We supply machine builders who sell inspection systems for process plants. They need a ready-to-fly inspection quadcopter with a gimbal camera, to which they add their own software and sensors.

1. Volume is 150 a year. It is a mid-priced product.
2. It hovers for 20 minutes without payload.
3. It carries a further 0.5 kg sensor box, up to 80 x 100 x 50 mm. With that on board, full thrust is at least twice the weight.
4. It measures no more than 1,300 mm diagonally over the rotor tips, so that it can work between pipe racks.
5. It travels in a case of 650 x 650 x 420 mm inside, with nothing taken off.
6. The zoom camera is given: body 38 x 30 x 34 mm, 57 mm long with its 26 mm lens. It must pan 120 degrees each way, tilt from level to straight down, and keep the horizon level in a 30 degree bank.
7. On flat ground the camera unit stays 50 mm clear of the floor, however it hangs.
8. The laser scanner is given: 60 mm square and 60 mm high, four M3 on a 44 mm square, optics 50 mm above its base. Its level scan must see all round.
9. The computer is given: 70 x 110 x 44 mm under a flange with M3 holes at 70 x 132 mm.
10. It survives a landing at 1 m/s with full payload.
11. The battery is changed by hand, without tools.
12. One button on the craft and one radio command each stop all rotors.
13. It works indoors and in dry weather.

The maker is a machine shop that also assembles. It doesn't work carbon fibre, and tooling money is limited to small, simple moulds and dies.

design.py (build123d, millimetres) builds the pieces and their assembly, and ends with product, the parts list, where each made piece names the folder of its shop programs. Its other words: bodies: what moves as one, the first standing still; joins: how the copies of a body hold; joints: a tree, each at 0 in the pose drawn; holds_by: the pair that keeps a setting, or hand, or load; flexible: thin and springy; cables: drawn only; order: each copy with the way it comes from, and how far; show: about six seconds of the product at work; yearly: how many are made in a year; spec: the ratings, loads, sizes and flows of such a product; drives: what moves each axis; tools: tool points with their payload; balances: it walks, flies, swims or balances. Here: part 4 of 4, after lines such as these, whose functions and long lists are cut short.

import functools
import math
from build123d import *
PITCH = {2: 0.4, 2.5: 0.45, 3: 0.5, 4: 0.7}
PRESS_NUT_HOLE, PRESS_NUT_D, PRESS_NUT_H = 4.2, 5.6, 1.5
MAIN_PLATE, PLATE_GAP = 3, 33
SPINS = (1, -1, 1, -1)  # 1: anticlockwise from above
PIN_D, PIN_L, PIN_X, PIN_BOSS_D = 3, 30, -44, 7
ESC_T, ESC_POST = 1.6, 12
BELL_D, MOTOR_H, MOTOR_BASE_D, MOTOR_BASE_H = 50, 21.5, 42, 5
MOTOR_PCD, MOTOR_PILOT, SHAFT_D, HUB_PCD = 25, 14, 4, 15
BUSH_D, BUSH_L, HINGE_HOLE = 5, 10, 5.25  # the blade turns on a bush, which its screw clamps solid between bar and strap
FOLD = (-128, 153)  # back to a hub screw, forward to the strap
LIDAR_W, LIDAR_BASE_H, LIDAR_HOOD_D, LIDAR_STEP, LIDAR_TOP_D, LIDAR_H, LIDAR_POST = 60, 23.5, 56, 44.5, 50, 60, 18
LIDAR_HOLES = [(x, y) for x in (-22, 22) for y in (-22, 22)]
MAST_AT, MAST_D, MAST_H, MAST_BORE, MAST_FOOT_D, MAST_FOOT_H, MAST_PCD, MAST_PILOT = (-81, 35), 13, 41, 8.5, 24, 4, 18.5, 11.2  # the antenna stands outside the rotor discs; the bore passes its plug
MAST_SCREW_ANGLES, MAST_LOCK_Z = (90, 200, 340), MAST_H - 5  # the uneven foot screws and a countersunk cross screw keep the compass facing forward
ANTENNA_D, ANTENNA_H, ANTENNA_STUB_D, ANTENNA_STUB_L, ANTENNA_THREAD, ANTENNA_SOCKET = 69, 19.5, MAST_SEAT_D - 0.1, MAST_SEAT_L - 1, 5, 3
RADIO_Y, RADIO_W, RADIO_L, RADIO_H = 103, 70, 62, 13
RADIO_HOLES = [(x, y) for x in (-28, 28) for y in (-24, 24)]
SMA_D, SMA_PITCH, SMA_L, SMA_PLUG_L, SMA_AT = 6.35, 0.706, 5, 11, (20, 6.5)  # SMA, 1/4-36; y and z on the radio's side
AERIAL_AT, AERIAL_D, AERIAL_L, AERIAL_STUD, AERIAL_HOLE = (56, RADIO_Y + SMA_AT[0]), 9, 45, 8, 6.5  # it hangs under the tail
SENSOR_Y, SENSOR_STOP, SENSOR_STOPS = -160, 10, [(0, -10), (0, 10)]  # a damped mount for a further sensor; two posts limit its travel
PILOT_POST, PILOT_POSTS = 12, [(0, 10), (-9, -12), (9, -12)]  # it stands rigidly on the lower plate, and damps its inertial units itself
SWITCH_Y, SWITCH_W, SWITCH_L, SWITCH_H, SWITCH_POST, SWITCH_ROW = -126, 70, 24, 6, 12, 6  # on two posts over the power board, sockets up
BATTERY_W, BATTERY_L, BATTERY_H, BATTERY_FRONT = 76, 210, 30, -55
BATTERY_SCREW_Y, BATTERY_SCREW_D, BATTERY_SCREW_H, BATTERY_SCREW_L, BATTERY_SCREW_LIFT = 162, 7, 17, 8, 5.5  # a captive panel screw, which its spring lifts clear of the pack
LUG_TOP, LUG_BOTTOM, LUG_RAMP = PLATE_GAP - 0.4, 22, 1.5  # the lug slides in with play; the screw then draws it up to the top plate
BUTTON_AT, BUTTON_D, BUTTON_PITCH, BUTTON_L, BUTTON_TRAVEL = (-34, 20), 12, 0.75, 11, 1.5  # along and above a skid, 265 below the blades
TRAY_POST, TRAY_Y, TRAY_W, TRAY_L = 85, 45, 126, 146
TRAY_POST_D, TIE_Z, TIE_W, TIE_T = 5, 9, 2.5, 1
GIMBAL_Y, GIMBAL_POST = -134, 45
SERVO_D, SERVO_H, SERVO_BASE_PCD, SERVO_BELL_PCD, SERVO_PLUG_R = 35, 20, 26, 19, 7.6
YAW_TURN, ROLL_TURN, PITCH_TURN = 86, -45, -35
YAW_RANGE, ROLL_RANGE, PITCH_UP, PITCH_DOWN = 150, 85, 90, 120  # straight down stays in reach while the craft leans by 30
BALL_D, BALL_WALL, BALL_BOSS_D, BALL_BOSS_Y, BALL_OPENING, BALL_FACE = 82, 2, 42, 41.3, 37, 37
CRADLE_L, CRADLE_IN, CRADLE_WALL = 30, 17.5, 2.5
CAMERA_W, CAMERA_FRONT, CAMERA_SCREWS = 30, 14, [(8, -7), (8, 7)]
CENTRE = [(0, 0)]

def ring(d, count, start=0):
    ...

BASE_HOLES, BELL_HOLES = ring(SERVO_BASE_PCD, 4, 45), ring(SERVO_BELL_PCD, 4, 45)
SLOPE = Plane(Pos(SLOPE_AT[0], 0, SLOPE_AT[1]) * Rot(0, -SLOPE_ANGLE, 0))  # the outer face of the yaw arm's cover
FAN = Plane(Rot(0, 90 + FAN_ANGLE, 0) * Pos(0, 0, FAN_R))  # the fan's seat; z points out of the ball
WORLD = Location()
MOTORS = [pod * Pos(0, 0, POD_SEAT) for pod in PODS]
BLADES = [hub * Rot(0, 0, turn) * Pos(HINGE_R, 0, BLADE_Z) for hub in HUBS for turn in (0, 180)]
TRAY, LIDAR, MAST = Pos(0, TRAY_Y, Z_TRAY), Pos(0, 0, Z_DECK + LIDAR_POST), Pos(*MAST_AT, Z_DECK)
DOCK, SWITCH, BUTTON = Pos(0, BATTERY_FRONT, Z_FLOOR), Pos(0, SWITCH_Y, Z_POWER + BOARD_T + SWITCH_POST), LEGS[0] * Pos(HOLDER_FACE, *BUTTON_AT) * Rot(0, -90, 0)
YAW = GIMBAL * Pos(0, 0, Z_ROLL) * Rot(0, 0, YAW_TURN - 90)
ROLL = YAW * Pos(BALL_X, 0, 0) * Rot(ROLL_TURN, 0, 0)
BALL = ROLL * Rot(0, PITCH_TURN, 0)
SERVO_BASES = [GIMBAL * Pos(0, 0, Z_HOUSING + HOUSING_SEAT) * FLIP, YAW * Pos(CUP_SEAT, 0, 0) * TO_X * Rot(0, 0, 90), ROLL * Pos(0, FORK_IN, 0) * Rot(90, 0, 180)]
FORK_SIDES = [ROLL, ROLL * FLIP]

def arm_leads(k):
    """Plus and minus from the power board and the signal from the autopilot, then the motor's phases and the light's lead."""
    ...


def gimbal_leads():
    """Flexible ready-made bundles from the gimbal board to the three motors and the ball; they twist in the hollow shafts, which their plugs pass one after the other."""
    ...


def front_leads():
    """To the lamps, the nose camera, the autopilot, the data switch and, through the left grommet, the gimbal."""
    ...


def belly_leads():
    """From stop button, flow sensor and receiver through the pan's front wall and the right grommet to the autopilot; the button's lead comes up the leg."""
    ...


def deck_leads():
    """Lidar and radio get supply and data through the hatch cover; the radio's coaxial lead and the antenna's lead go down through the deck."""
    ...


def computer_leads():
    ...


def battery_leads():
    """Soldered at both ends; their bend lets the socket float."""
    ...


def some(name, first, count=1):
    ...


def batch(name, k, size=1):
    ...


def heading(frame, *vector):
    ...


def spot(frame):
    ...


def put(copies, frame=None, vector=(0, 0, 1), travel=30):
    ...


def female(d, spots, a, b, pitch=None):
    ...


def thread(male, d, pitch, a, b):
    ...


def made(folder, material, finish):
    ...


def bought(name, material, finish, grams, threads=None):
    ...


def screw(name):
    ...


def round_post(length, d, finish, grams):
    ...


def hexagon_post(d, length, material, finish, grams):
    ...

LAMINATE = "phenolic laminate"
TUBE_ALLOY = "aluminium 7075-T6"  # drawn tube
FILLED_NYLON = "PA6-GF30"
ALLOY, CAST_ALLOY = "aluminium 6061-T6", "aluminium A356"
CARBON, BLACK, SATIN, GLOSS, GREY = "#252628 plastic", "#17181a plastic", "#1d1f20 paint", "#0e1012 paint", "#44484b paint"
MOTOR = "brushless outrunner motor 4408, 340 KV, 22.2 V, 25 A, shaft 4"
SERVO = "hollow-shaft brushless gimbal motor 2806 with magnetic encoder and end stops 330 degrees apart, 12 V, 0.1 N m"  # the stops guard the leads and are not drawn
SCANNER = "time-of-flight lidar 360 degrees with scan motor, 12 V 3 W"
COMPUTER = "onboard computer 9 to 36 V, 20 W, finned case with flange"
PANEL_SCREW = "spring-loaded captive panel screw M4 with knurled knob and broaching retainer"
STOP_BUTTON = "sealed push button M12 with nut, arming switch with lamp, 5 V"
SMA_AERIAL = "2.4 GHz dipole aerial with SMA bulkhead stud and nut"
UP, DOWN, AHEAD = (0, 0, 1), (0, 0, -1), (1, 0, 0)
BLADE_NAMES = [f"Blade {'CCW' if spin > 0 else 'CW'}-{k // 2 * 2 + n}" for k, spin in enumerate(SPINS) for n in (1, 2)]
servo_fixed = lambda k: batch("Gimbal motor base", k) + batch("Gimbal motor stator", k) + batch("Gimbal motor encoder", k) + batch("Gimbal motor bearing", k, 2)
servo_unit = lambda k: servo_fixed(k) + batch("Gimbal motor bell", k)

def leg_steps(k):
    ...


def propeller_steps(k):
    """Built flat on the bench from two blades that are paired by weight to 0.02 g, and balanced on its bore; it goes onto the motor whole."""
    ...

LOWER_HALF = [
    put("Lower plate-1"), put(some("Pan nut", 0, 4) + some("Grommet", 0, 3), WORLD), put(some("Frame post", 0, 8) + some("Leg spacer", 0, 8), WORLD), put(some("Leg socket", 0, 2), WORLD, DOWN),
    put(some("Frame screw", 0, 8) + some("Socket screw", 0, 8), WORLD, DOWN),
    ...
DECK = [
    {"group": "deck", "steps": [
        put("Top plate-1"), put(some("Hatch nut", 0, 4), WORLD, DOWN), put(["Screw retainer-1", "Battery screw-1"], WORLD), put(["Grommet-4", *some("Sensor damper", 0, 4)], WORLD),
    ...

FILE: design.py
GIMBAL_STEPS = [  # its leads are plugged to the board first; each link is then threaded onto them, and each way is closed only when its leads lie in it
    {"group": "gimbal head", "steps": [
        put("Yaw housing-1"), put(servo_unit(0), WORLD, DOWN), put("Lead bush-1", WORLD, DOWN), put(some("Base screw", 0, 4), WORLD),
        put("Floating plate-1", WORLD), put(some("Housing screw", 0, 4) + some("Box spacer", 0, 4), WORLD),
        put("Gimbal board-1", WORLD), put("Control box-1", WORLD), put(some("Box screw", 0, 4), WORLD, DOWN), put(some("Gimbal damper", 0, 4), WORLD, DOWN), put("Fixed plate-1", WORLD, DOWN, 40)]},
    put("@gimbal head", WORLD, DOWN, 60), put(some("Gimbal post screw", 4, 4), WORLD, DOWN),
    {"group": "yaw arm", "steps": [put("Yaw arm-1"), put("Lead sleeve-1", YAW)]}, put("@yaw arm", WORLD, DOWN), put(some("Bell screw", 0, 4), WORLD, DOWN),
    {"put": ["Arm cover-1"], "path": [heading(YAW * SLOPE.location, *UP), heading(YAW, -40, 0, 0)]}, put(some("Arm cover screw", 0, 2), YAW * SLOPE.location),
    put(servo_unit(1), YAW, AHEAD), put("Lead bush-2", YAW, AHEAD), put(some("Base screw", 4, 4), YAW, (-1, 0, 0)), put("Fork-1", ROLL, AHEAD), put(some("Bell screw", 4, 4), ROLL, AHEAD),
    put("Roll cover-1", YAW, (-1, 0, 0)), put(some("Arm cover screw", 2, 3), YAW, (-1, 0, 0)),
    {"group": "open ball", "steps": [
        put("Cradle-1"), put(servo_unit(2), BALL, (0, 1, 0)), put(some("Cradle screw", 0, 4), BALL, (0, -1, 0), 70),
        {"group": "idler", "steps": [put("Idler-1"), put(["Pitch bearing inner ring-1", "Pitch bearing outer ring-1"], BALL, (0, 1, 0)), put("Idler bush-1", BALL, (0, -1, 0))]}, put("@idler", BALL, (0, -1, 0)),
        put("Gyro board-1", BALL), put(some("Gyro screw", 0, 2), BALL), put("Rear shell-1", BALL, (-1, 0, 0), 50)]},
    put("@open ball", ROLL, AHEAD, 70), *(put(batch(name, k, size), side, (0, 1, 0)) for k, side in enumerate(FORK_SIDES) for name, size in (("Pitch dowel", 1), ("Fork screw", 4))),
    put("Zoom camera-1", BALL, AHEAD, 50), put(some("Cradle screw", 4, 2), BALL, DOWN),
    {"group": "front shell", "steps": [put("Front shell-1"), put("Camera fan-1", BALL * FAN.location, DOWN), put(some("Fan screw", 0, 2), BALL * FAN.location, DOWN), put("Camera window-1", BALL, AHEAD)]},
    put("@front shell", BALL, AHEAD, 50), put(some("Shell screw", 0, 4), BALL, AHEAD, 50),
    *(put(batch(name, k, size), side, (0, 1, 0)) for k, side in enumerate(FORK_SIDES) for name, size in (("Fork cover", 1), ("Fork cover screw", 5)))]
ORDER = [
    *LOWER_HALF, *DECK, *leg_steps(0), *leg_steps(1),
    {"group": "tray", "steps": [put(["Computer-1", "Computer flange-1"]), put("Tray-1", WORLD), put(some("Computer screw", 0, 4), WORLD), put(some("Computer nut", 0, 4), WORLD, DOWN)]},
    put("@tray", WORLD, DOWN, 60), put(some("Tray screw", 4, 4), WORLD, DOWN), put(some("Computer plug", 0, 2), WORLD, (-1, 0, 0), 20),
    {"put": ["Cable tie-1", *some("Leg tie", 0, 2)], "in_place": "tied"}, {"put": ["Lead wrap-1"], "in_place": "wound"}, *GIMBAL_STEPS,
    {"group": "hatch", "steps": [put("Hatch cover-1"), put("Grommet-5", WORLD)]}, put("@hatch", WORLD), put(some("Hatch screw", 0, 4), WORLD),
    {**put("Battery-1", WORLD, (0, 1, 0), 240), "aside": {"Battery screw-1": [0, 0, BATTERY_SCREW_LIFT]}}, *(step for k in range(4) for step in propeller_steps(k))]

product = {
    "name": "Inspection quadcopter with lidar and ball gimbal",
    "yearly": 150,
    "balances": True,
    "pieces": {
        "Lower plate": made("lower_plate", LAMINATE, CARBON), "Top plate": made("top_plate", LAMINATE, CARBON), "Tray": made("tray", LAMINATE, CARBON),
        "Hatch cover": made("hatch_cover", LAMINATE, CARBON), "Sensor plate": made("sensor_plate", LAMINATE, CARBON),
        "Fixed plate": made("fixed_plate", LAMINATE, CARBON), "Floating plate": made("floating_plate", LAMINATE, CARBON),

        "Arm tube": made("arm_tube", TUBE_ALLOY, "#3b3b3b anodised"), "Leg": made("leg", TUBE_ALLOY, "black anodised"), "Skid": made("skid", TUBE_ALLOY, "#333436 anodised"),
        "Arm clamp": made("arm_clamp", ALLOY, "black anodised"), "Pod": made("pod", CAST_ALLOY, GREY), "Pod cap": made("pod_cap", "PC", "#cfd1d0 plastic"),
        "Hub bar": made("hub_bar", ALLOY, "black anodised"), "Hub strap": made("hub_strap", ALLOY, "black anodised"),
        "Blade CCW": made("blade_ccw", FILLED_NYLON, "#484a4a plastic"), "Blade CW": made("blade_cw", FILLED_NYLON, "#484a4a plastic"),
        "Leg socket": made("leg_socket", CAST_ALLOY, SATIN), "Tee": made("tee", "PA12", BLACK), "Button holder": made("button_holder", "PA12", BLACK), "Skid cap": made("skid_cap", "rubber EPDM", "black rubber"),
        "Belly pan": made("belly_pan", "PA12", "#20252b plastic"), "Mast": made("mast", ALLOY, "black anodised"), "Battery dock": made("battery_dock", "PA12", BLACK),
        "Nose shell": made("nose_shell", "PA12", "#262729 plastic"), "Nose back": made("nose_back", "PA12", "#262729 plastic"),
        "Control box": made("control_box", ALLOY, "black anodised"), "Yaw housing": made("yaw_housing", ALLOY, "black anodised"), "Idler": made("idler", ALLOY, "black anodised"),
        "Yaw arm": made("yaw_arm", CAST_ALLOY, SATIN), "Fork": made("fork", CAST_ALLOY, SATIN), "Pitch dowel": made("pitch_dowel", ALLOY, "plain aluminium"),
        "Arm cover": made("arm_cover", "PA12", BLACK), "Roll cover": made("roll_cover", "PA12", BLACK), "Fork cover": made("fork_cover", "PA12", BLACK),
        "Front shell": made("front_shell", "PA12", GLOSS), "Rear shell": made("rear_shell", "PA12", GLOSS), "Cradle": made("cradle", "PA12", BLACK),
        "Power board": made("power_board", "FR4", "black"), "Gimbal board": made("gimbal_board", "FR4", "green"), "Gyro board": made("gyro_board", "FR4", "green"),
        "Lamp board": made("lamp_board", "FR4", "white"), "Light board": made("light_board", "FR4", "white"),
        "Motor base": bought(MOTOR, "aluminium 7075", "black anodised", 14, female(3, ring(MOTOR_PCD, 4, 45), 0, MOTOR_BASE_H)),
        "Motor stator": bought(MOTOR, "copper on silicon steel", "copper", 62), "Motor bearing": bought(MOTOR, "bearing steel", "steel", 1.7),
        "Motor magnet ring": bought(MOTOR, "steel with neodymium magnets", "#c4c6cc paint", 27),
        "Motor bell": bought(MOTOR, "aluminium 7075", "#6a6e70 paint", 14, female(3, ring(HUB_PCD, 4), MOTOR_H, 17)),
        "Speed controller": bought("brushless speed controller 40 A, 6 cells, its current limit set to 25 A", "FR4 with aluminium heat plate", "black plastic", 16),
        "Thermal pad": bought("thermal gap pad 26 x 8 x 4.5", "silicone", "grey rubber", 1.5),
        "Gimbal motor base": bought(SERVO, "aluminium", "black anodised", 12, female(2.5, BASE_HOLES, 0, 5)), "Gimbal motor stator": bought(SERVO, "copper on silicon steel", "copper", 17),
        "Gimbal motor encoder": bought(SERVO, "FR4", "green plastic", 1), "Gimbal motor bearing": bought(SERVO, "bearing steel", "steel", 1),
        "Gimbal motor bell": bought(SERVO, "aluminium, steel and magnets", "black anodised", 20, female(2.5, BELL_HOLES, SERVO_H, 16.5)),
        "Pitch bearing inner ring": {"bought": "BEARING 6803"}, "Pitch bearing outer ring": {"bought": "BEARING 6803"},
        "Lidar base": bought(SCANNER, "aluminium", "#222427 paint", 105, female(3, LIDAR_HOLES, 0, 7)), "Lidar hood": bought(SCANNER, "PC, clear to infrared", GLOSS, 15),
        "Lidar head": bought(SCANNER, "plastic and glass", "black plastic", 40),
        "Antenna": bought("GNSS antenna with compass and buzzer, CAN, 5 V", "ABS", "#2a2d2f plastic", 45,
                          thread(False, 2, PITCH[2], *[(0, ANTENNA_STUB_D / 2 - depth, MAST_LOCK_Z - MAST_H) for depth in (0, ANTENNA_THREAD)])),
        "Data radio": bought("data and video radio with SMA aerial socket, 9 to 30 V, 6 W", "aluminium", "#6b7073 paint", 75,
                             female(3, RADIO_HOLES, 0, 6) + thread(True, SMA_D, SMA_PITCH, (RADIO_W / 2, *SMA_AT), (RADIO_W / 2 + SMA_L, *SMA_AT))),
        "Aerial plug": bought("SMA plug on RG316 coaxial lead", "brass", "brass", 3, female(SMA_D, CENTRE, 0, SMA_L - 1, SMA_PITCH)),
        "Aerial": bought(SMA_AERIAL, "TPE and brass", "black plastic", 6, thread(True, SMA_D, SMA_PITCH, (0, 0, 0), (0, 0, AERIAL_STUD))),
        "Aerial nut": bought(SMA_AERIAL, "brass", "brass", 0.4, female(SMA_D, CENTRE, 0, 2, SMA_PITCH)),
        "Stop button body": bought(STOP_BUTTON, "PA6", "black plastic", 3, thread(True, BUTTON_D, BUTTON_PITCH, (0, 0, 0), (0, 0, BUTTON_L))),
        "Stop button cap": bought(STOP_BUTTON, "PA6", "black plastic", 0.4), "Stop button nut": bought(STOP_BUTTON, "brass", "steel", 1, female(BUTTON_D, CENTRE, 0, 2, BUTTON_PITCH)),
        "Autopilot": bought("autopilot with two internally damped inertial units, Ethernet, CAN and serial ports, 5 V 2.5 W", "aluminium", "black anodised", 40, female(3, PILOT_POSTS, 0, 7)),
        "Data switch": bought("six-port Ethernet switch module, 5 V 1 W", "FR4", "black plastic", 10),
        "Flow sensor": bought("optical flow and range sensor, 5 V", "ABS", "black plastic", 5), "Receiver": bought("control receiver with kill channel, 5 V", "ABS", "black plastic", 6),
        "Computer": bought(COMPUTER, "aluminium", "#b4b9bc paint", 230), "Computer flange": bought(COMPUTER, "aluminium", "black anodised", 40),
        "Computer plug": bought("keyed push-pull plug, 6 mm", "PA6", "black plastic", 3), **dict.fromkeys(("Cable tie", "Leg tie"), bought("cable tie 2.5 x 100", "PA6", "black plastic", 0.2)),
        "Lead wrap": bought("hook-and-loop cable wrap, wound round the leads", "fabric", "black fabric", 1.5),
        "Nose camera": bought("Ethernet board camera with M12 lens, 5 V 1 W", "FR4 and glass", "#3a4046 plastic", 12),
        "Zoom camera": bought("10x zoom block camera with Ethernet video and control and a fan outlet, 12 V 3 W", "plastic and glass", "black plastic", 85, female(2.5, CAMERA_SCREWS, -CRADLE_IN, 4.5 - CRADLE_IN)),
        "Camera window": bought("coated glass window 30 x 1.5", "glass", "clear", 2.7), "Camera fan": bought("fan 20 x 20 x 6, 12 V 0.4 W", "PBT", "black plastic", 2.5),
        "Battery": bought("hard-case semi-solid lithium battery 6S 22.2 V 10 Ah 15 C with handle, M4 insert, sunk contacts, 200 A fuse, thermistor and a protection board that only warns in flight",
                          "lithium cells in a plastic case", "#121214 plastic", 1050, female(4, [(0, BATTERY_SCREW_Y - BATTERY_FRONT)], LUG_TOP, LUG_BOTTOM)),
        "Screw retainer": bought(PANEL_SCREW, "brass", "brass", 2),
        "Battery screw": bought(PANEL_SCREW, "brass", "brass", 4.5, thread(True, 4, PITCH[4], (0, 0, -MAIN_PLATE), (0, 0, -BATTERY_SCREW_L))),
        "Battery socket": bought("two-pole anti-spark battery connector with flange, 7 mm contacts, 150 A", "PA6 and brass", "yellow plastic", 14),
        "Arm socket": bought("XT30UPB board socket, 30 A", "PA6 and brass", "yellow plastic", 1),
        "Arm plug": bought("XT30U plug, 30 A", "PA6 and brass", "yellow plastic", 1), "Deck plug": bought("XT60 plug and socket, mated", "PA6 and brass", "#c98a2b plastic", 7),
        # The gimbal dampers' grade is matched to their load, so that it rides at 15 to 20 Hz, under the rotors' 60 Hz.
        "Gimbal damper": {**bought("silicone damper ball 13 x 12, for 7 mm holes in 2 mm plates, 200 g", "silicone", "black rubber", 1.4), "flexible": True},
        "Sensor damper": {**bought("soft silicone damper ball 13 x 12, for 7 mm holes in 3 mm plates, 30 g", "silicone", "black rubber", 1.4), "flexible": True},
        "Grommet": {**bought("rubber grommet for a 12 mm hole, 12 x 8, 1.5 mm panel", "rubber", "black rubber", 0.91), "flexible": True},
        "Lead bush": bought("nylon cable bush for an 8.5 mm hole, 4 long", "PA6", "black plastic", 0.1), "Idler bush": bought("nylon cable bush for a 13 mm hole, 9 long", "PA6", "black plastic", 0.2),
        "Lead sleeve": bought("silicone cable sleeve, bore 8, wall 0.4", "silicone", "black rubber", 0.15),
        "Frame post": round_post(PLATE_GAP, 6, "black anodised", 2.1), "Gimbal post": round_post(GIMBAL_POST, 5, "black anodised", 1.7), "Tray post": round_post(TRAY_POST, TRAY_POST_D, "#77797a paint", 3.2),
        "Controller post": hexagon_post(2.5, ESC_POST, "brass", "brass", 2.2), "Lidar post": hexagon_post(3, LIDAR_POST, "brass", "brass", 3.8), "Autopilot post": hexagon_post(3, PILOT_POST, "aluminium", "black anodised", 0.8),
        "Leg spacer": round_post(PLATE_GAP, 6, "black anodised", 2.1), "Switch post": round_post(SWITCH_POST, 6, "black anodised", 0.7), "Sensor stop": round_post(SENSOR_STOP, 6, "black anodised", 0.6),
        **dict.fromkeys(("Pan nut", "Hatch nut"), bought("broaching press nut M3 for laminate, hole 4.2", "zinc-plated steel", "zinc steel", 0.3, female(3, CENTRE, PRESS_NUT_H, -PRESS_NUT_H))),
        "Power spacer": bought("aluminium round spacer M3 x 3, plain, outside 6", "aluminium", "plain aluminium", 0.2), "Box spacer": bought("aluminium round spacer M2.5 x 5, plain, outside 5", "aluminium", "plain aluminium", 0.2),
        **dict.fromkeys(("Pod pin", "Root pin"), bought(f"coiled spring pin ISO 8750 {PIN_D} x {PIN_L}", "stainless spring steel", "blackened steel", 1.1)), "Blade washer": {"bought": "NYLON M5", "finish": "black plastic"},
        "Blade bush": bought(f"stainless steel round spacer M3 x {BUSH_L}, plain, outside {BUSH_D}", "stainless steel", "steel", 0.9),
        "Friction washer": bought("silicone washer 5.3 x 10 x 1.5, 40 Shore A", "silicone", "black rubber", 0.1),
        # Machine screws are of class 10.9 or better. Those that don't end in a lock nut are set with medium thread locker, which no join names
        # The cap screws take none, as it cracks polycarbonate: they have a dry nylon patch and are only just seated
        **dict.fromkeys(("Frame screw", "Clamp screw", "Hatch screw", "Tray screw", "Gimbal post screw", "Deck screw", "Autopilot screw", "Sensor screw"), screw("ISO7380 M3x8")),
        **dict.fromkeys(("Power screw", "Tee bolt"), screw("ISO7380 M3x14")), **dict.fromkeys(("Pan screw", "Hub screw"), screw("ISO7380 M3x10")), "Switch screw": screw("ISO7380 M3x6"),
        **dict.fromkeys(("Top screw", "Motor screw"), screw("ISO4762 M3x8")), **dict.fromkeys(("Socket screw", "Blade screw"), screw("ISO4762 M3x16")),
        "Frame bolt": screw("ISO4762 M3x45"), "Leg bolt": screw("ISO4762 M3x30"), "Pinch screw": screw("ISO4762 M3x25"), "Computer screw": screw("ISO4762 M3x12"),
        **dict.fromkeys(("Frame nut", "Leg nut", "Tee nut", "Power nut", "Computer nut"), screw("ISO10511 M3")),
        **dict.fromkeys(("Cap screw", "Mast screw", "Fork screw", "Cradle screw"), screw("ISO4762 M2.5x6")), **dict.fromkeys(("Housing screw", "Base screw"), screw("ISO4762 M2.5x8")),
        "Bell screw": screw("ISO4762 M2.5x10"), "Box screw": screw("ISO4762 M2.5x14"), **dict.fromkeys(("Arm cover screw", "Fork cover screw"), screw("ISO10642 M2x5")),
        **dict.fromkeys(("Nose camera screw", "Lamp screw", "Gyro screw"), screw("TAPPING 2.2x6.5")),
        **dict.fromkeys(("Nose screw", "Fan screw"), screw("TAPPING 2.2x9.5")), "Shell screw": screw("TAPPING 2.2x13"), "Antenna screw": screw("ISO10642 M2x6")},
    "bodies": {
        "frame": ["Lower plate-1"],
        **{f"rotor {k + 1}": [c for name, size in (("Motor bell", 1), ("Motor magnet ring", 1), ("Hub bar", 1), ("Hub screw", 4), ("Blade bush", 2), ("Blade washer", 2), ("Friction washer", 2),
                                                 ("Hub strap", 1), ("Blade screw", 2)) for c in batch(name, k, size)] for k in range(4)},
        **{f"blade {n + 1}": [name] for n, name in enumerate(BLADE_NAMES)},
        "lidar head": ["Lidar head-1"], "stop button": ["Stop button cap-1"],
        "yaw arm": ["Yaw arm-1", "Gimbal motor bell-1", "Lead bush-1", "Lead sleeve-1", *some("Bell screw", 0, 4), *servo_fixed(1), *some("Base screw", 4, 4), "Arm cover-1", "Roll cover-1", *some("Arm cover screw", 0, 5)],
        "fork": ["Fork-1", "Gimbal motor bell-2", "Lead bush-2", *some("Bell screw", 4, 4), *servo_fixed(2), *some("Fork screw", 0, 8), *some("Fork cover", 0, 2), *some("Fork cover screw", 0, 10),
                 "Idler-1", "Idler bush-1", *some("Pitch dowel", 0, 2), "Pitch bearing inner ring-1"],
        "ball": ["Cradle-1", "Gimbal motor bell-3", "Pitch bearing outer ring-1", *some("Cradle screw", 0, 6), "Zoom camera-1", "Gyro board-1", *some("Gyro screw", 0, 2), "Front shell-1", "Rear shell-1",
                 *some("Shell screw", 0, 4), "Camera window-1", "Camera fan-1", *some("Fan screw", 0, 2)]},
    "joins": [
        *(join for k in range(4) for join in (
            [f"Arm tube-{k + 1}", f"Pod-{k + 1}", "glue"], [f"Pod pin-{k + 1}", f"Pod-{k + 1}", "press"], [f"Thermal pad-{k + 1}", f"Speed controller-{k + 1}", "glue"],
            [f"Arm socket-{k + 1}", "Power board-1", "solder"], [f"Arm plug-{k + 1}", f"Arm socket-{k + 1}", "press"], [f"Skid cap-{k + 1}", f"Skid-{k // 2 + 1}", "press"],
            [f"Root pin-{k + 1}", f"Arm clamp-{2 * k + 1}", "press"], [f"Hatch nut-{k + 1}", "Top plate-1", "press"],
            [f"Sensor damper-{k + 1}", "Top plate-1", "snap"], [f"Sensor damper-{k + 1}", "Sensor plate-1", "snap"],
            [f"Gimbal damper-{k + 1}", "Fixed plate-1", "snap"], [f"Gimbal damper-{k + 1}", "Floating plate-1", "snap"],
            [f"Grommet-{k + 1}", "Lower plate-1" if k < 3 else "Top plate-1", "snap"], [f"Pan nut-{k + 1}", "Lower plate-1", "press"])),
        *([f"Arm clamp-{n + 1}", f"Arm tube-{n // 2 + 1}", "clamp"] for n in range(8)),
        *(join for n in (1, 2) for join in ([f"Tee-{n}", f"Leg-{n}", "clamp"], [f"Tee-{n}", f"Skid-{n}", "clamp"],
                                            [f"Leg-{n}", f"Leg socket-{n}", "glue"], [f"Computer plug-{n}", "Computer-1", "press"], [f"Lead bush-{n}", f"Gimbal motor bell-{n}", "press"])),
        ["Screw retainer-1", "Top plate-1", "press"], ["Flow sensor-1", "Lower plate-1", "glue"], ["Receiver-1", "Belly pan-1", "glue"], ["Deck plug-1", "Top plate-1", "glue"],
        ["Grommet-5", "Hatch cover-1", "snap"], ["Cable tie-1", "Tray post-1", "tie"], ["Button holder-1", "Skid-1", "glue"], *([f"Leg tie-{n}", "Leg-1", "tie"] for n in (1, 2)), ["Lead sleeve-1", "Yaw arm-1", "glue"],
        ["Camera window-1", "Front shell-1", "glue"], ["Pitch bearing inner ring-1", "Idler-1", "press"], ["Idler bush-1", "Idler-1", "press"]],
    "joints": [
        *({"name": f"rotor {k + 1}", "type": "hinge", "on": "frame", "moves": f"rotor {k + 1}", "at": spot(motor), "axis": heading(motor, 0, 0, spin)} for k, (motor, spin) in enumerate(zip(MOTORS, SPINS))),
        *({"name": f"blade fold {n + 1}", "type": "hinge", "on": f"rotor {n // 2 + 1}", "moves": f"blade {n + 1}", "at": spot(blade), "axis": heading(blade, 0, 0, SPINS[n // 2]), "range": list(FOLD),
           "holds_by": [f"Friction washer-{n + 1}", BLADE_NAMES[n]]} for n, blade in enumerate(BLADES)),
        {"name": "stop button", "type": "slide", "on": "frame", "moves": "stop button", "at": spot(BUTTON), "axis": heading(BUTTON, *UP), "range": [0, BUTTON_TRAVEL]},
        {"name": "lidar scan", "type": "hinge", "on": "frame", "moves": "lidar head", "at": spot(LIDAR), "axis": UP},
        {"name": "gimbal yaw", "type": "hinge", "on": "frame", "moves": "yaw arm", "at": spot(SERVO_BASES[0]), "axis": UP, "range": [-YAW_RANGE - YAW_TURN, YAW_RANGE - YAW_TURN]},
        {"name": "gimbal roll", "type": "hinge", "on": "yaw arm", "moves": "fork", "at": spot(SERVO_BASES[1]), "axis": heading(YAW, 1, 0, 0), "range": [-ROLL_RANGE - ROLL_TURN, ROLL_RANGE - ROLL_TURN]},
        {"name": "gimbal pitch", "type": "hinge", "on": "fork", "moves": "ball", "at": spot(ROLL), "axis": heading(ROLL, 0, 1, 0), "range": [-PITCH_UP - PITCH_TURN, PITCH_DOWN - PITCH_TURN]}],
    "drives": [
        *({"joint": f"rotor {n}", "by": [f"Motor stator-{n}", f"Motor magnet ring-{n}"], "rated": 0.5, "peak": 0.7, "speed": 36000} for n in range(1, 5)),
        *({"joint": f"gimbal {name}", "by": [f"Gimbal motor stator-{n}", f"Gimbal motor bell-{n}"], "rated": 0.05, "peak": 0.1, "speed": 120} for n, name in enumerate(("yaw", "roll", "pitch"), 1)),
        {"joint": "lidar scan", "by": ["Lidar base-1", "Lidar head-1"], "rated": 0.005, "peak": 0.01, "speed": 5400}],
    "tools": [{"on": "Camera window-1", "at": spot(BALL * Pos(BALL_FACE, 0, 0)), "payload_kg": 0}, {"on": "Tray-1", "at": spot(TRAY), "payload_kg": 0.5}],
    # Supply rails. Red and black pairs and the rotor motors' phases are single wires; every other lead is a sheathed bundle with both poles, drawn as one strand
    # - 22.2 V from the battery (150 A), 25 A in hover and 104 A for seconds, through the 150 A socket, two 6 mm2 leads and a shunt on the power board. Four XT30 outlets (30 A) feed
    #   the speed controllers by 16 AWG pairs. Each holds its motor to 25 A at any charge, drives it by three phase leads and feeds its light board. Computer, 1 A, and data radio, 0.3 A, have a fuse each.
    # - 12 V, 3 A from a converter with its own input fuse; 2.6 A are drawn at most. Each outlet has a resettable fuse: gimbal board 2.2 A with all three motors at their peak, by a 3.5 A plug;
    #   lidar 0.25 A through the deck plug; two lamp boards 0.08 A each. The zoom camera feeds its fan.
    # - 5 V, 3 A from a second converter, with a fuse that nothing else shares, goes with the voltage and current signals to the autopilot. This passes 5 V on to antenna, receiver,
    #   flow sensor and stop button in their leads, and to data switch and nose camera, 0.2 A each, by a two-core lead each.
    # Signals: the autopilot commands each speed controller by a white lead, and the gimbal board by a serial lead. Autopilot, both cameras, lidar, radio and computer meet at the
    # data switch by Ethernet; the gimbal board only passes the zoom camera's two pairs on. The radio reaches its aerial by a coaxial lead.
    # The gimbal board's three bridges drive the gimbal motors, whose encoders answer in the same bundles; a fourth bundle serves the zoom camera and the gyro board.
    # Stopping: the button on the skid and the receiver's kill channel cut all four rotors through the autopilot; pulling the battery isolates everything. There are no brakes.
    "cables": [*(lead for k in range(4) for lead in arm_leads(k)), *battery_leads(), *front_leads(), *belly_leads(), *deck_leads(), *computer_leads(), *gimbal_leads()],
    "order": ORDER,
    "show": [{"light": True, "seconds": 0.5}, *(
        {"move": {**{f"rotor {n}": 792 * step for n in range(1, 5)}, "lidar scan": 792 * step, "gimbal yaw": yaw - YAW_TURN, "gimbal roll": roll - ROLL_TURN, "gimbal pitch": pitch - PITCH_TURN},
         "seconds": 1.3, "steady": True} for step, (yaw, roll, pitch) in enumerate(((0, 0, 0), (-100, 0, 35), (-20, 42, 85), (45, -15, 15), (YAW_TURN, ROLL_TURN, PITCH_TURN)), 1))],
    "spec": {"grams": 4300, "volts": 22.2, "watts": 560, "run_hours": 0.33,
             "loads": [{"on": f"Motor base-{n}", "newtons": 31, "way": heading(motor, *UP), "at": spot(motor)} for n, motor in ((1, MOTORS[0]), (3, MOTORS[2]))]},  # full thrust, at 6000 rpm and 25 A, on a rear and a front arm
}
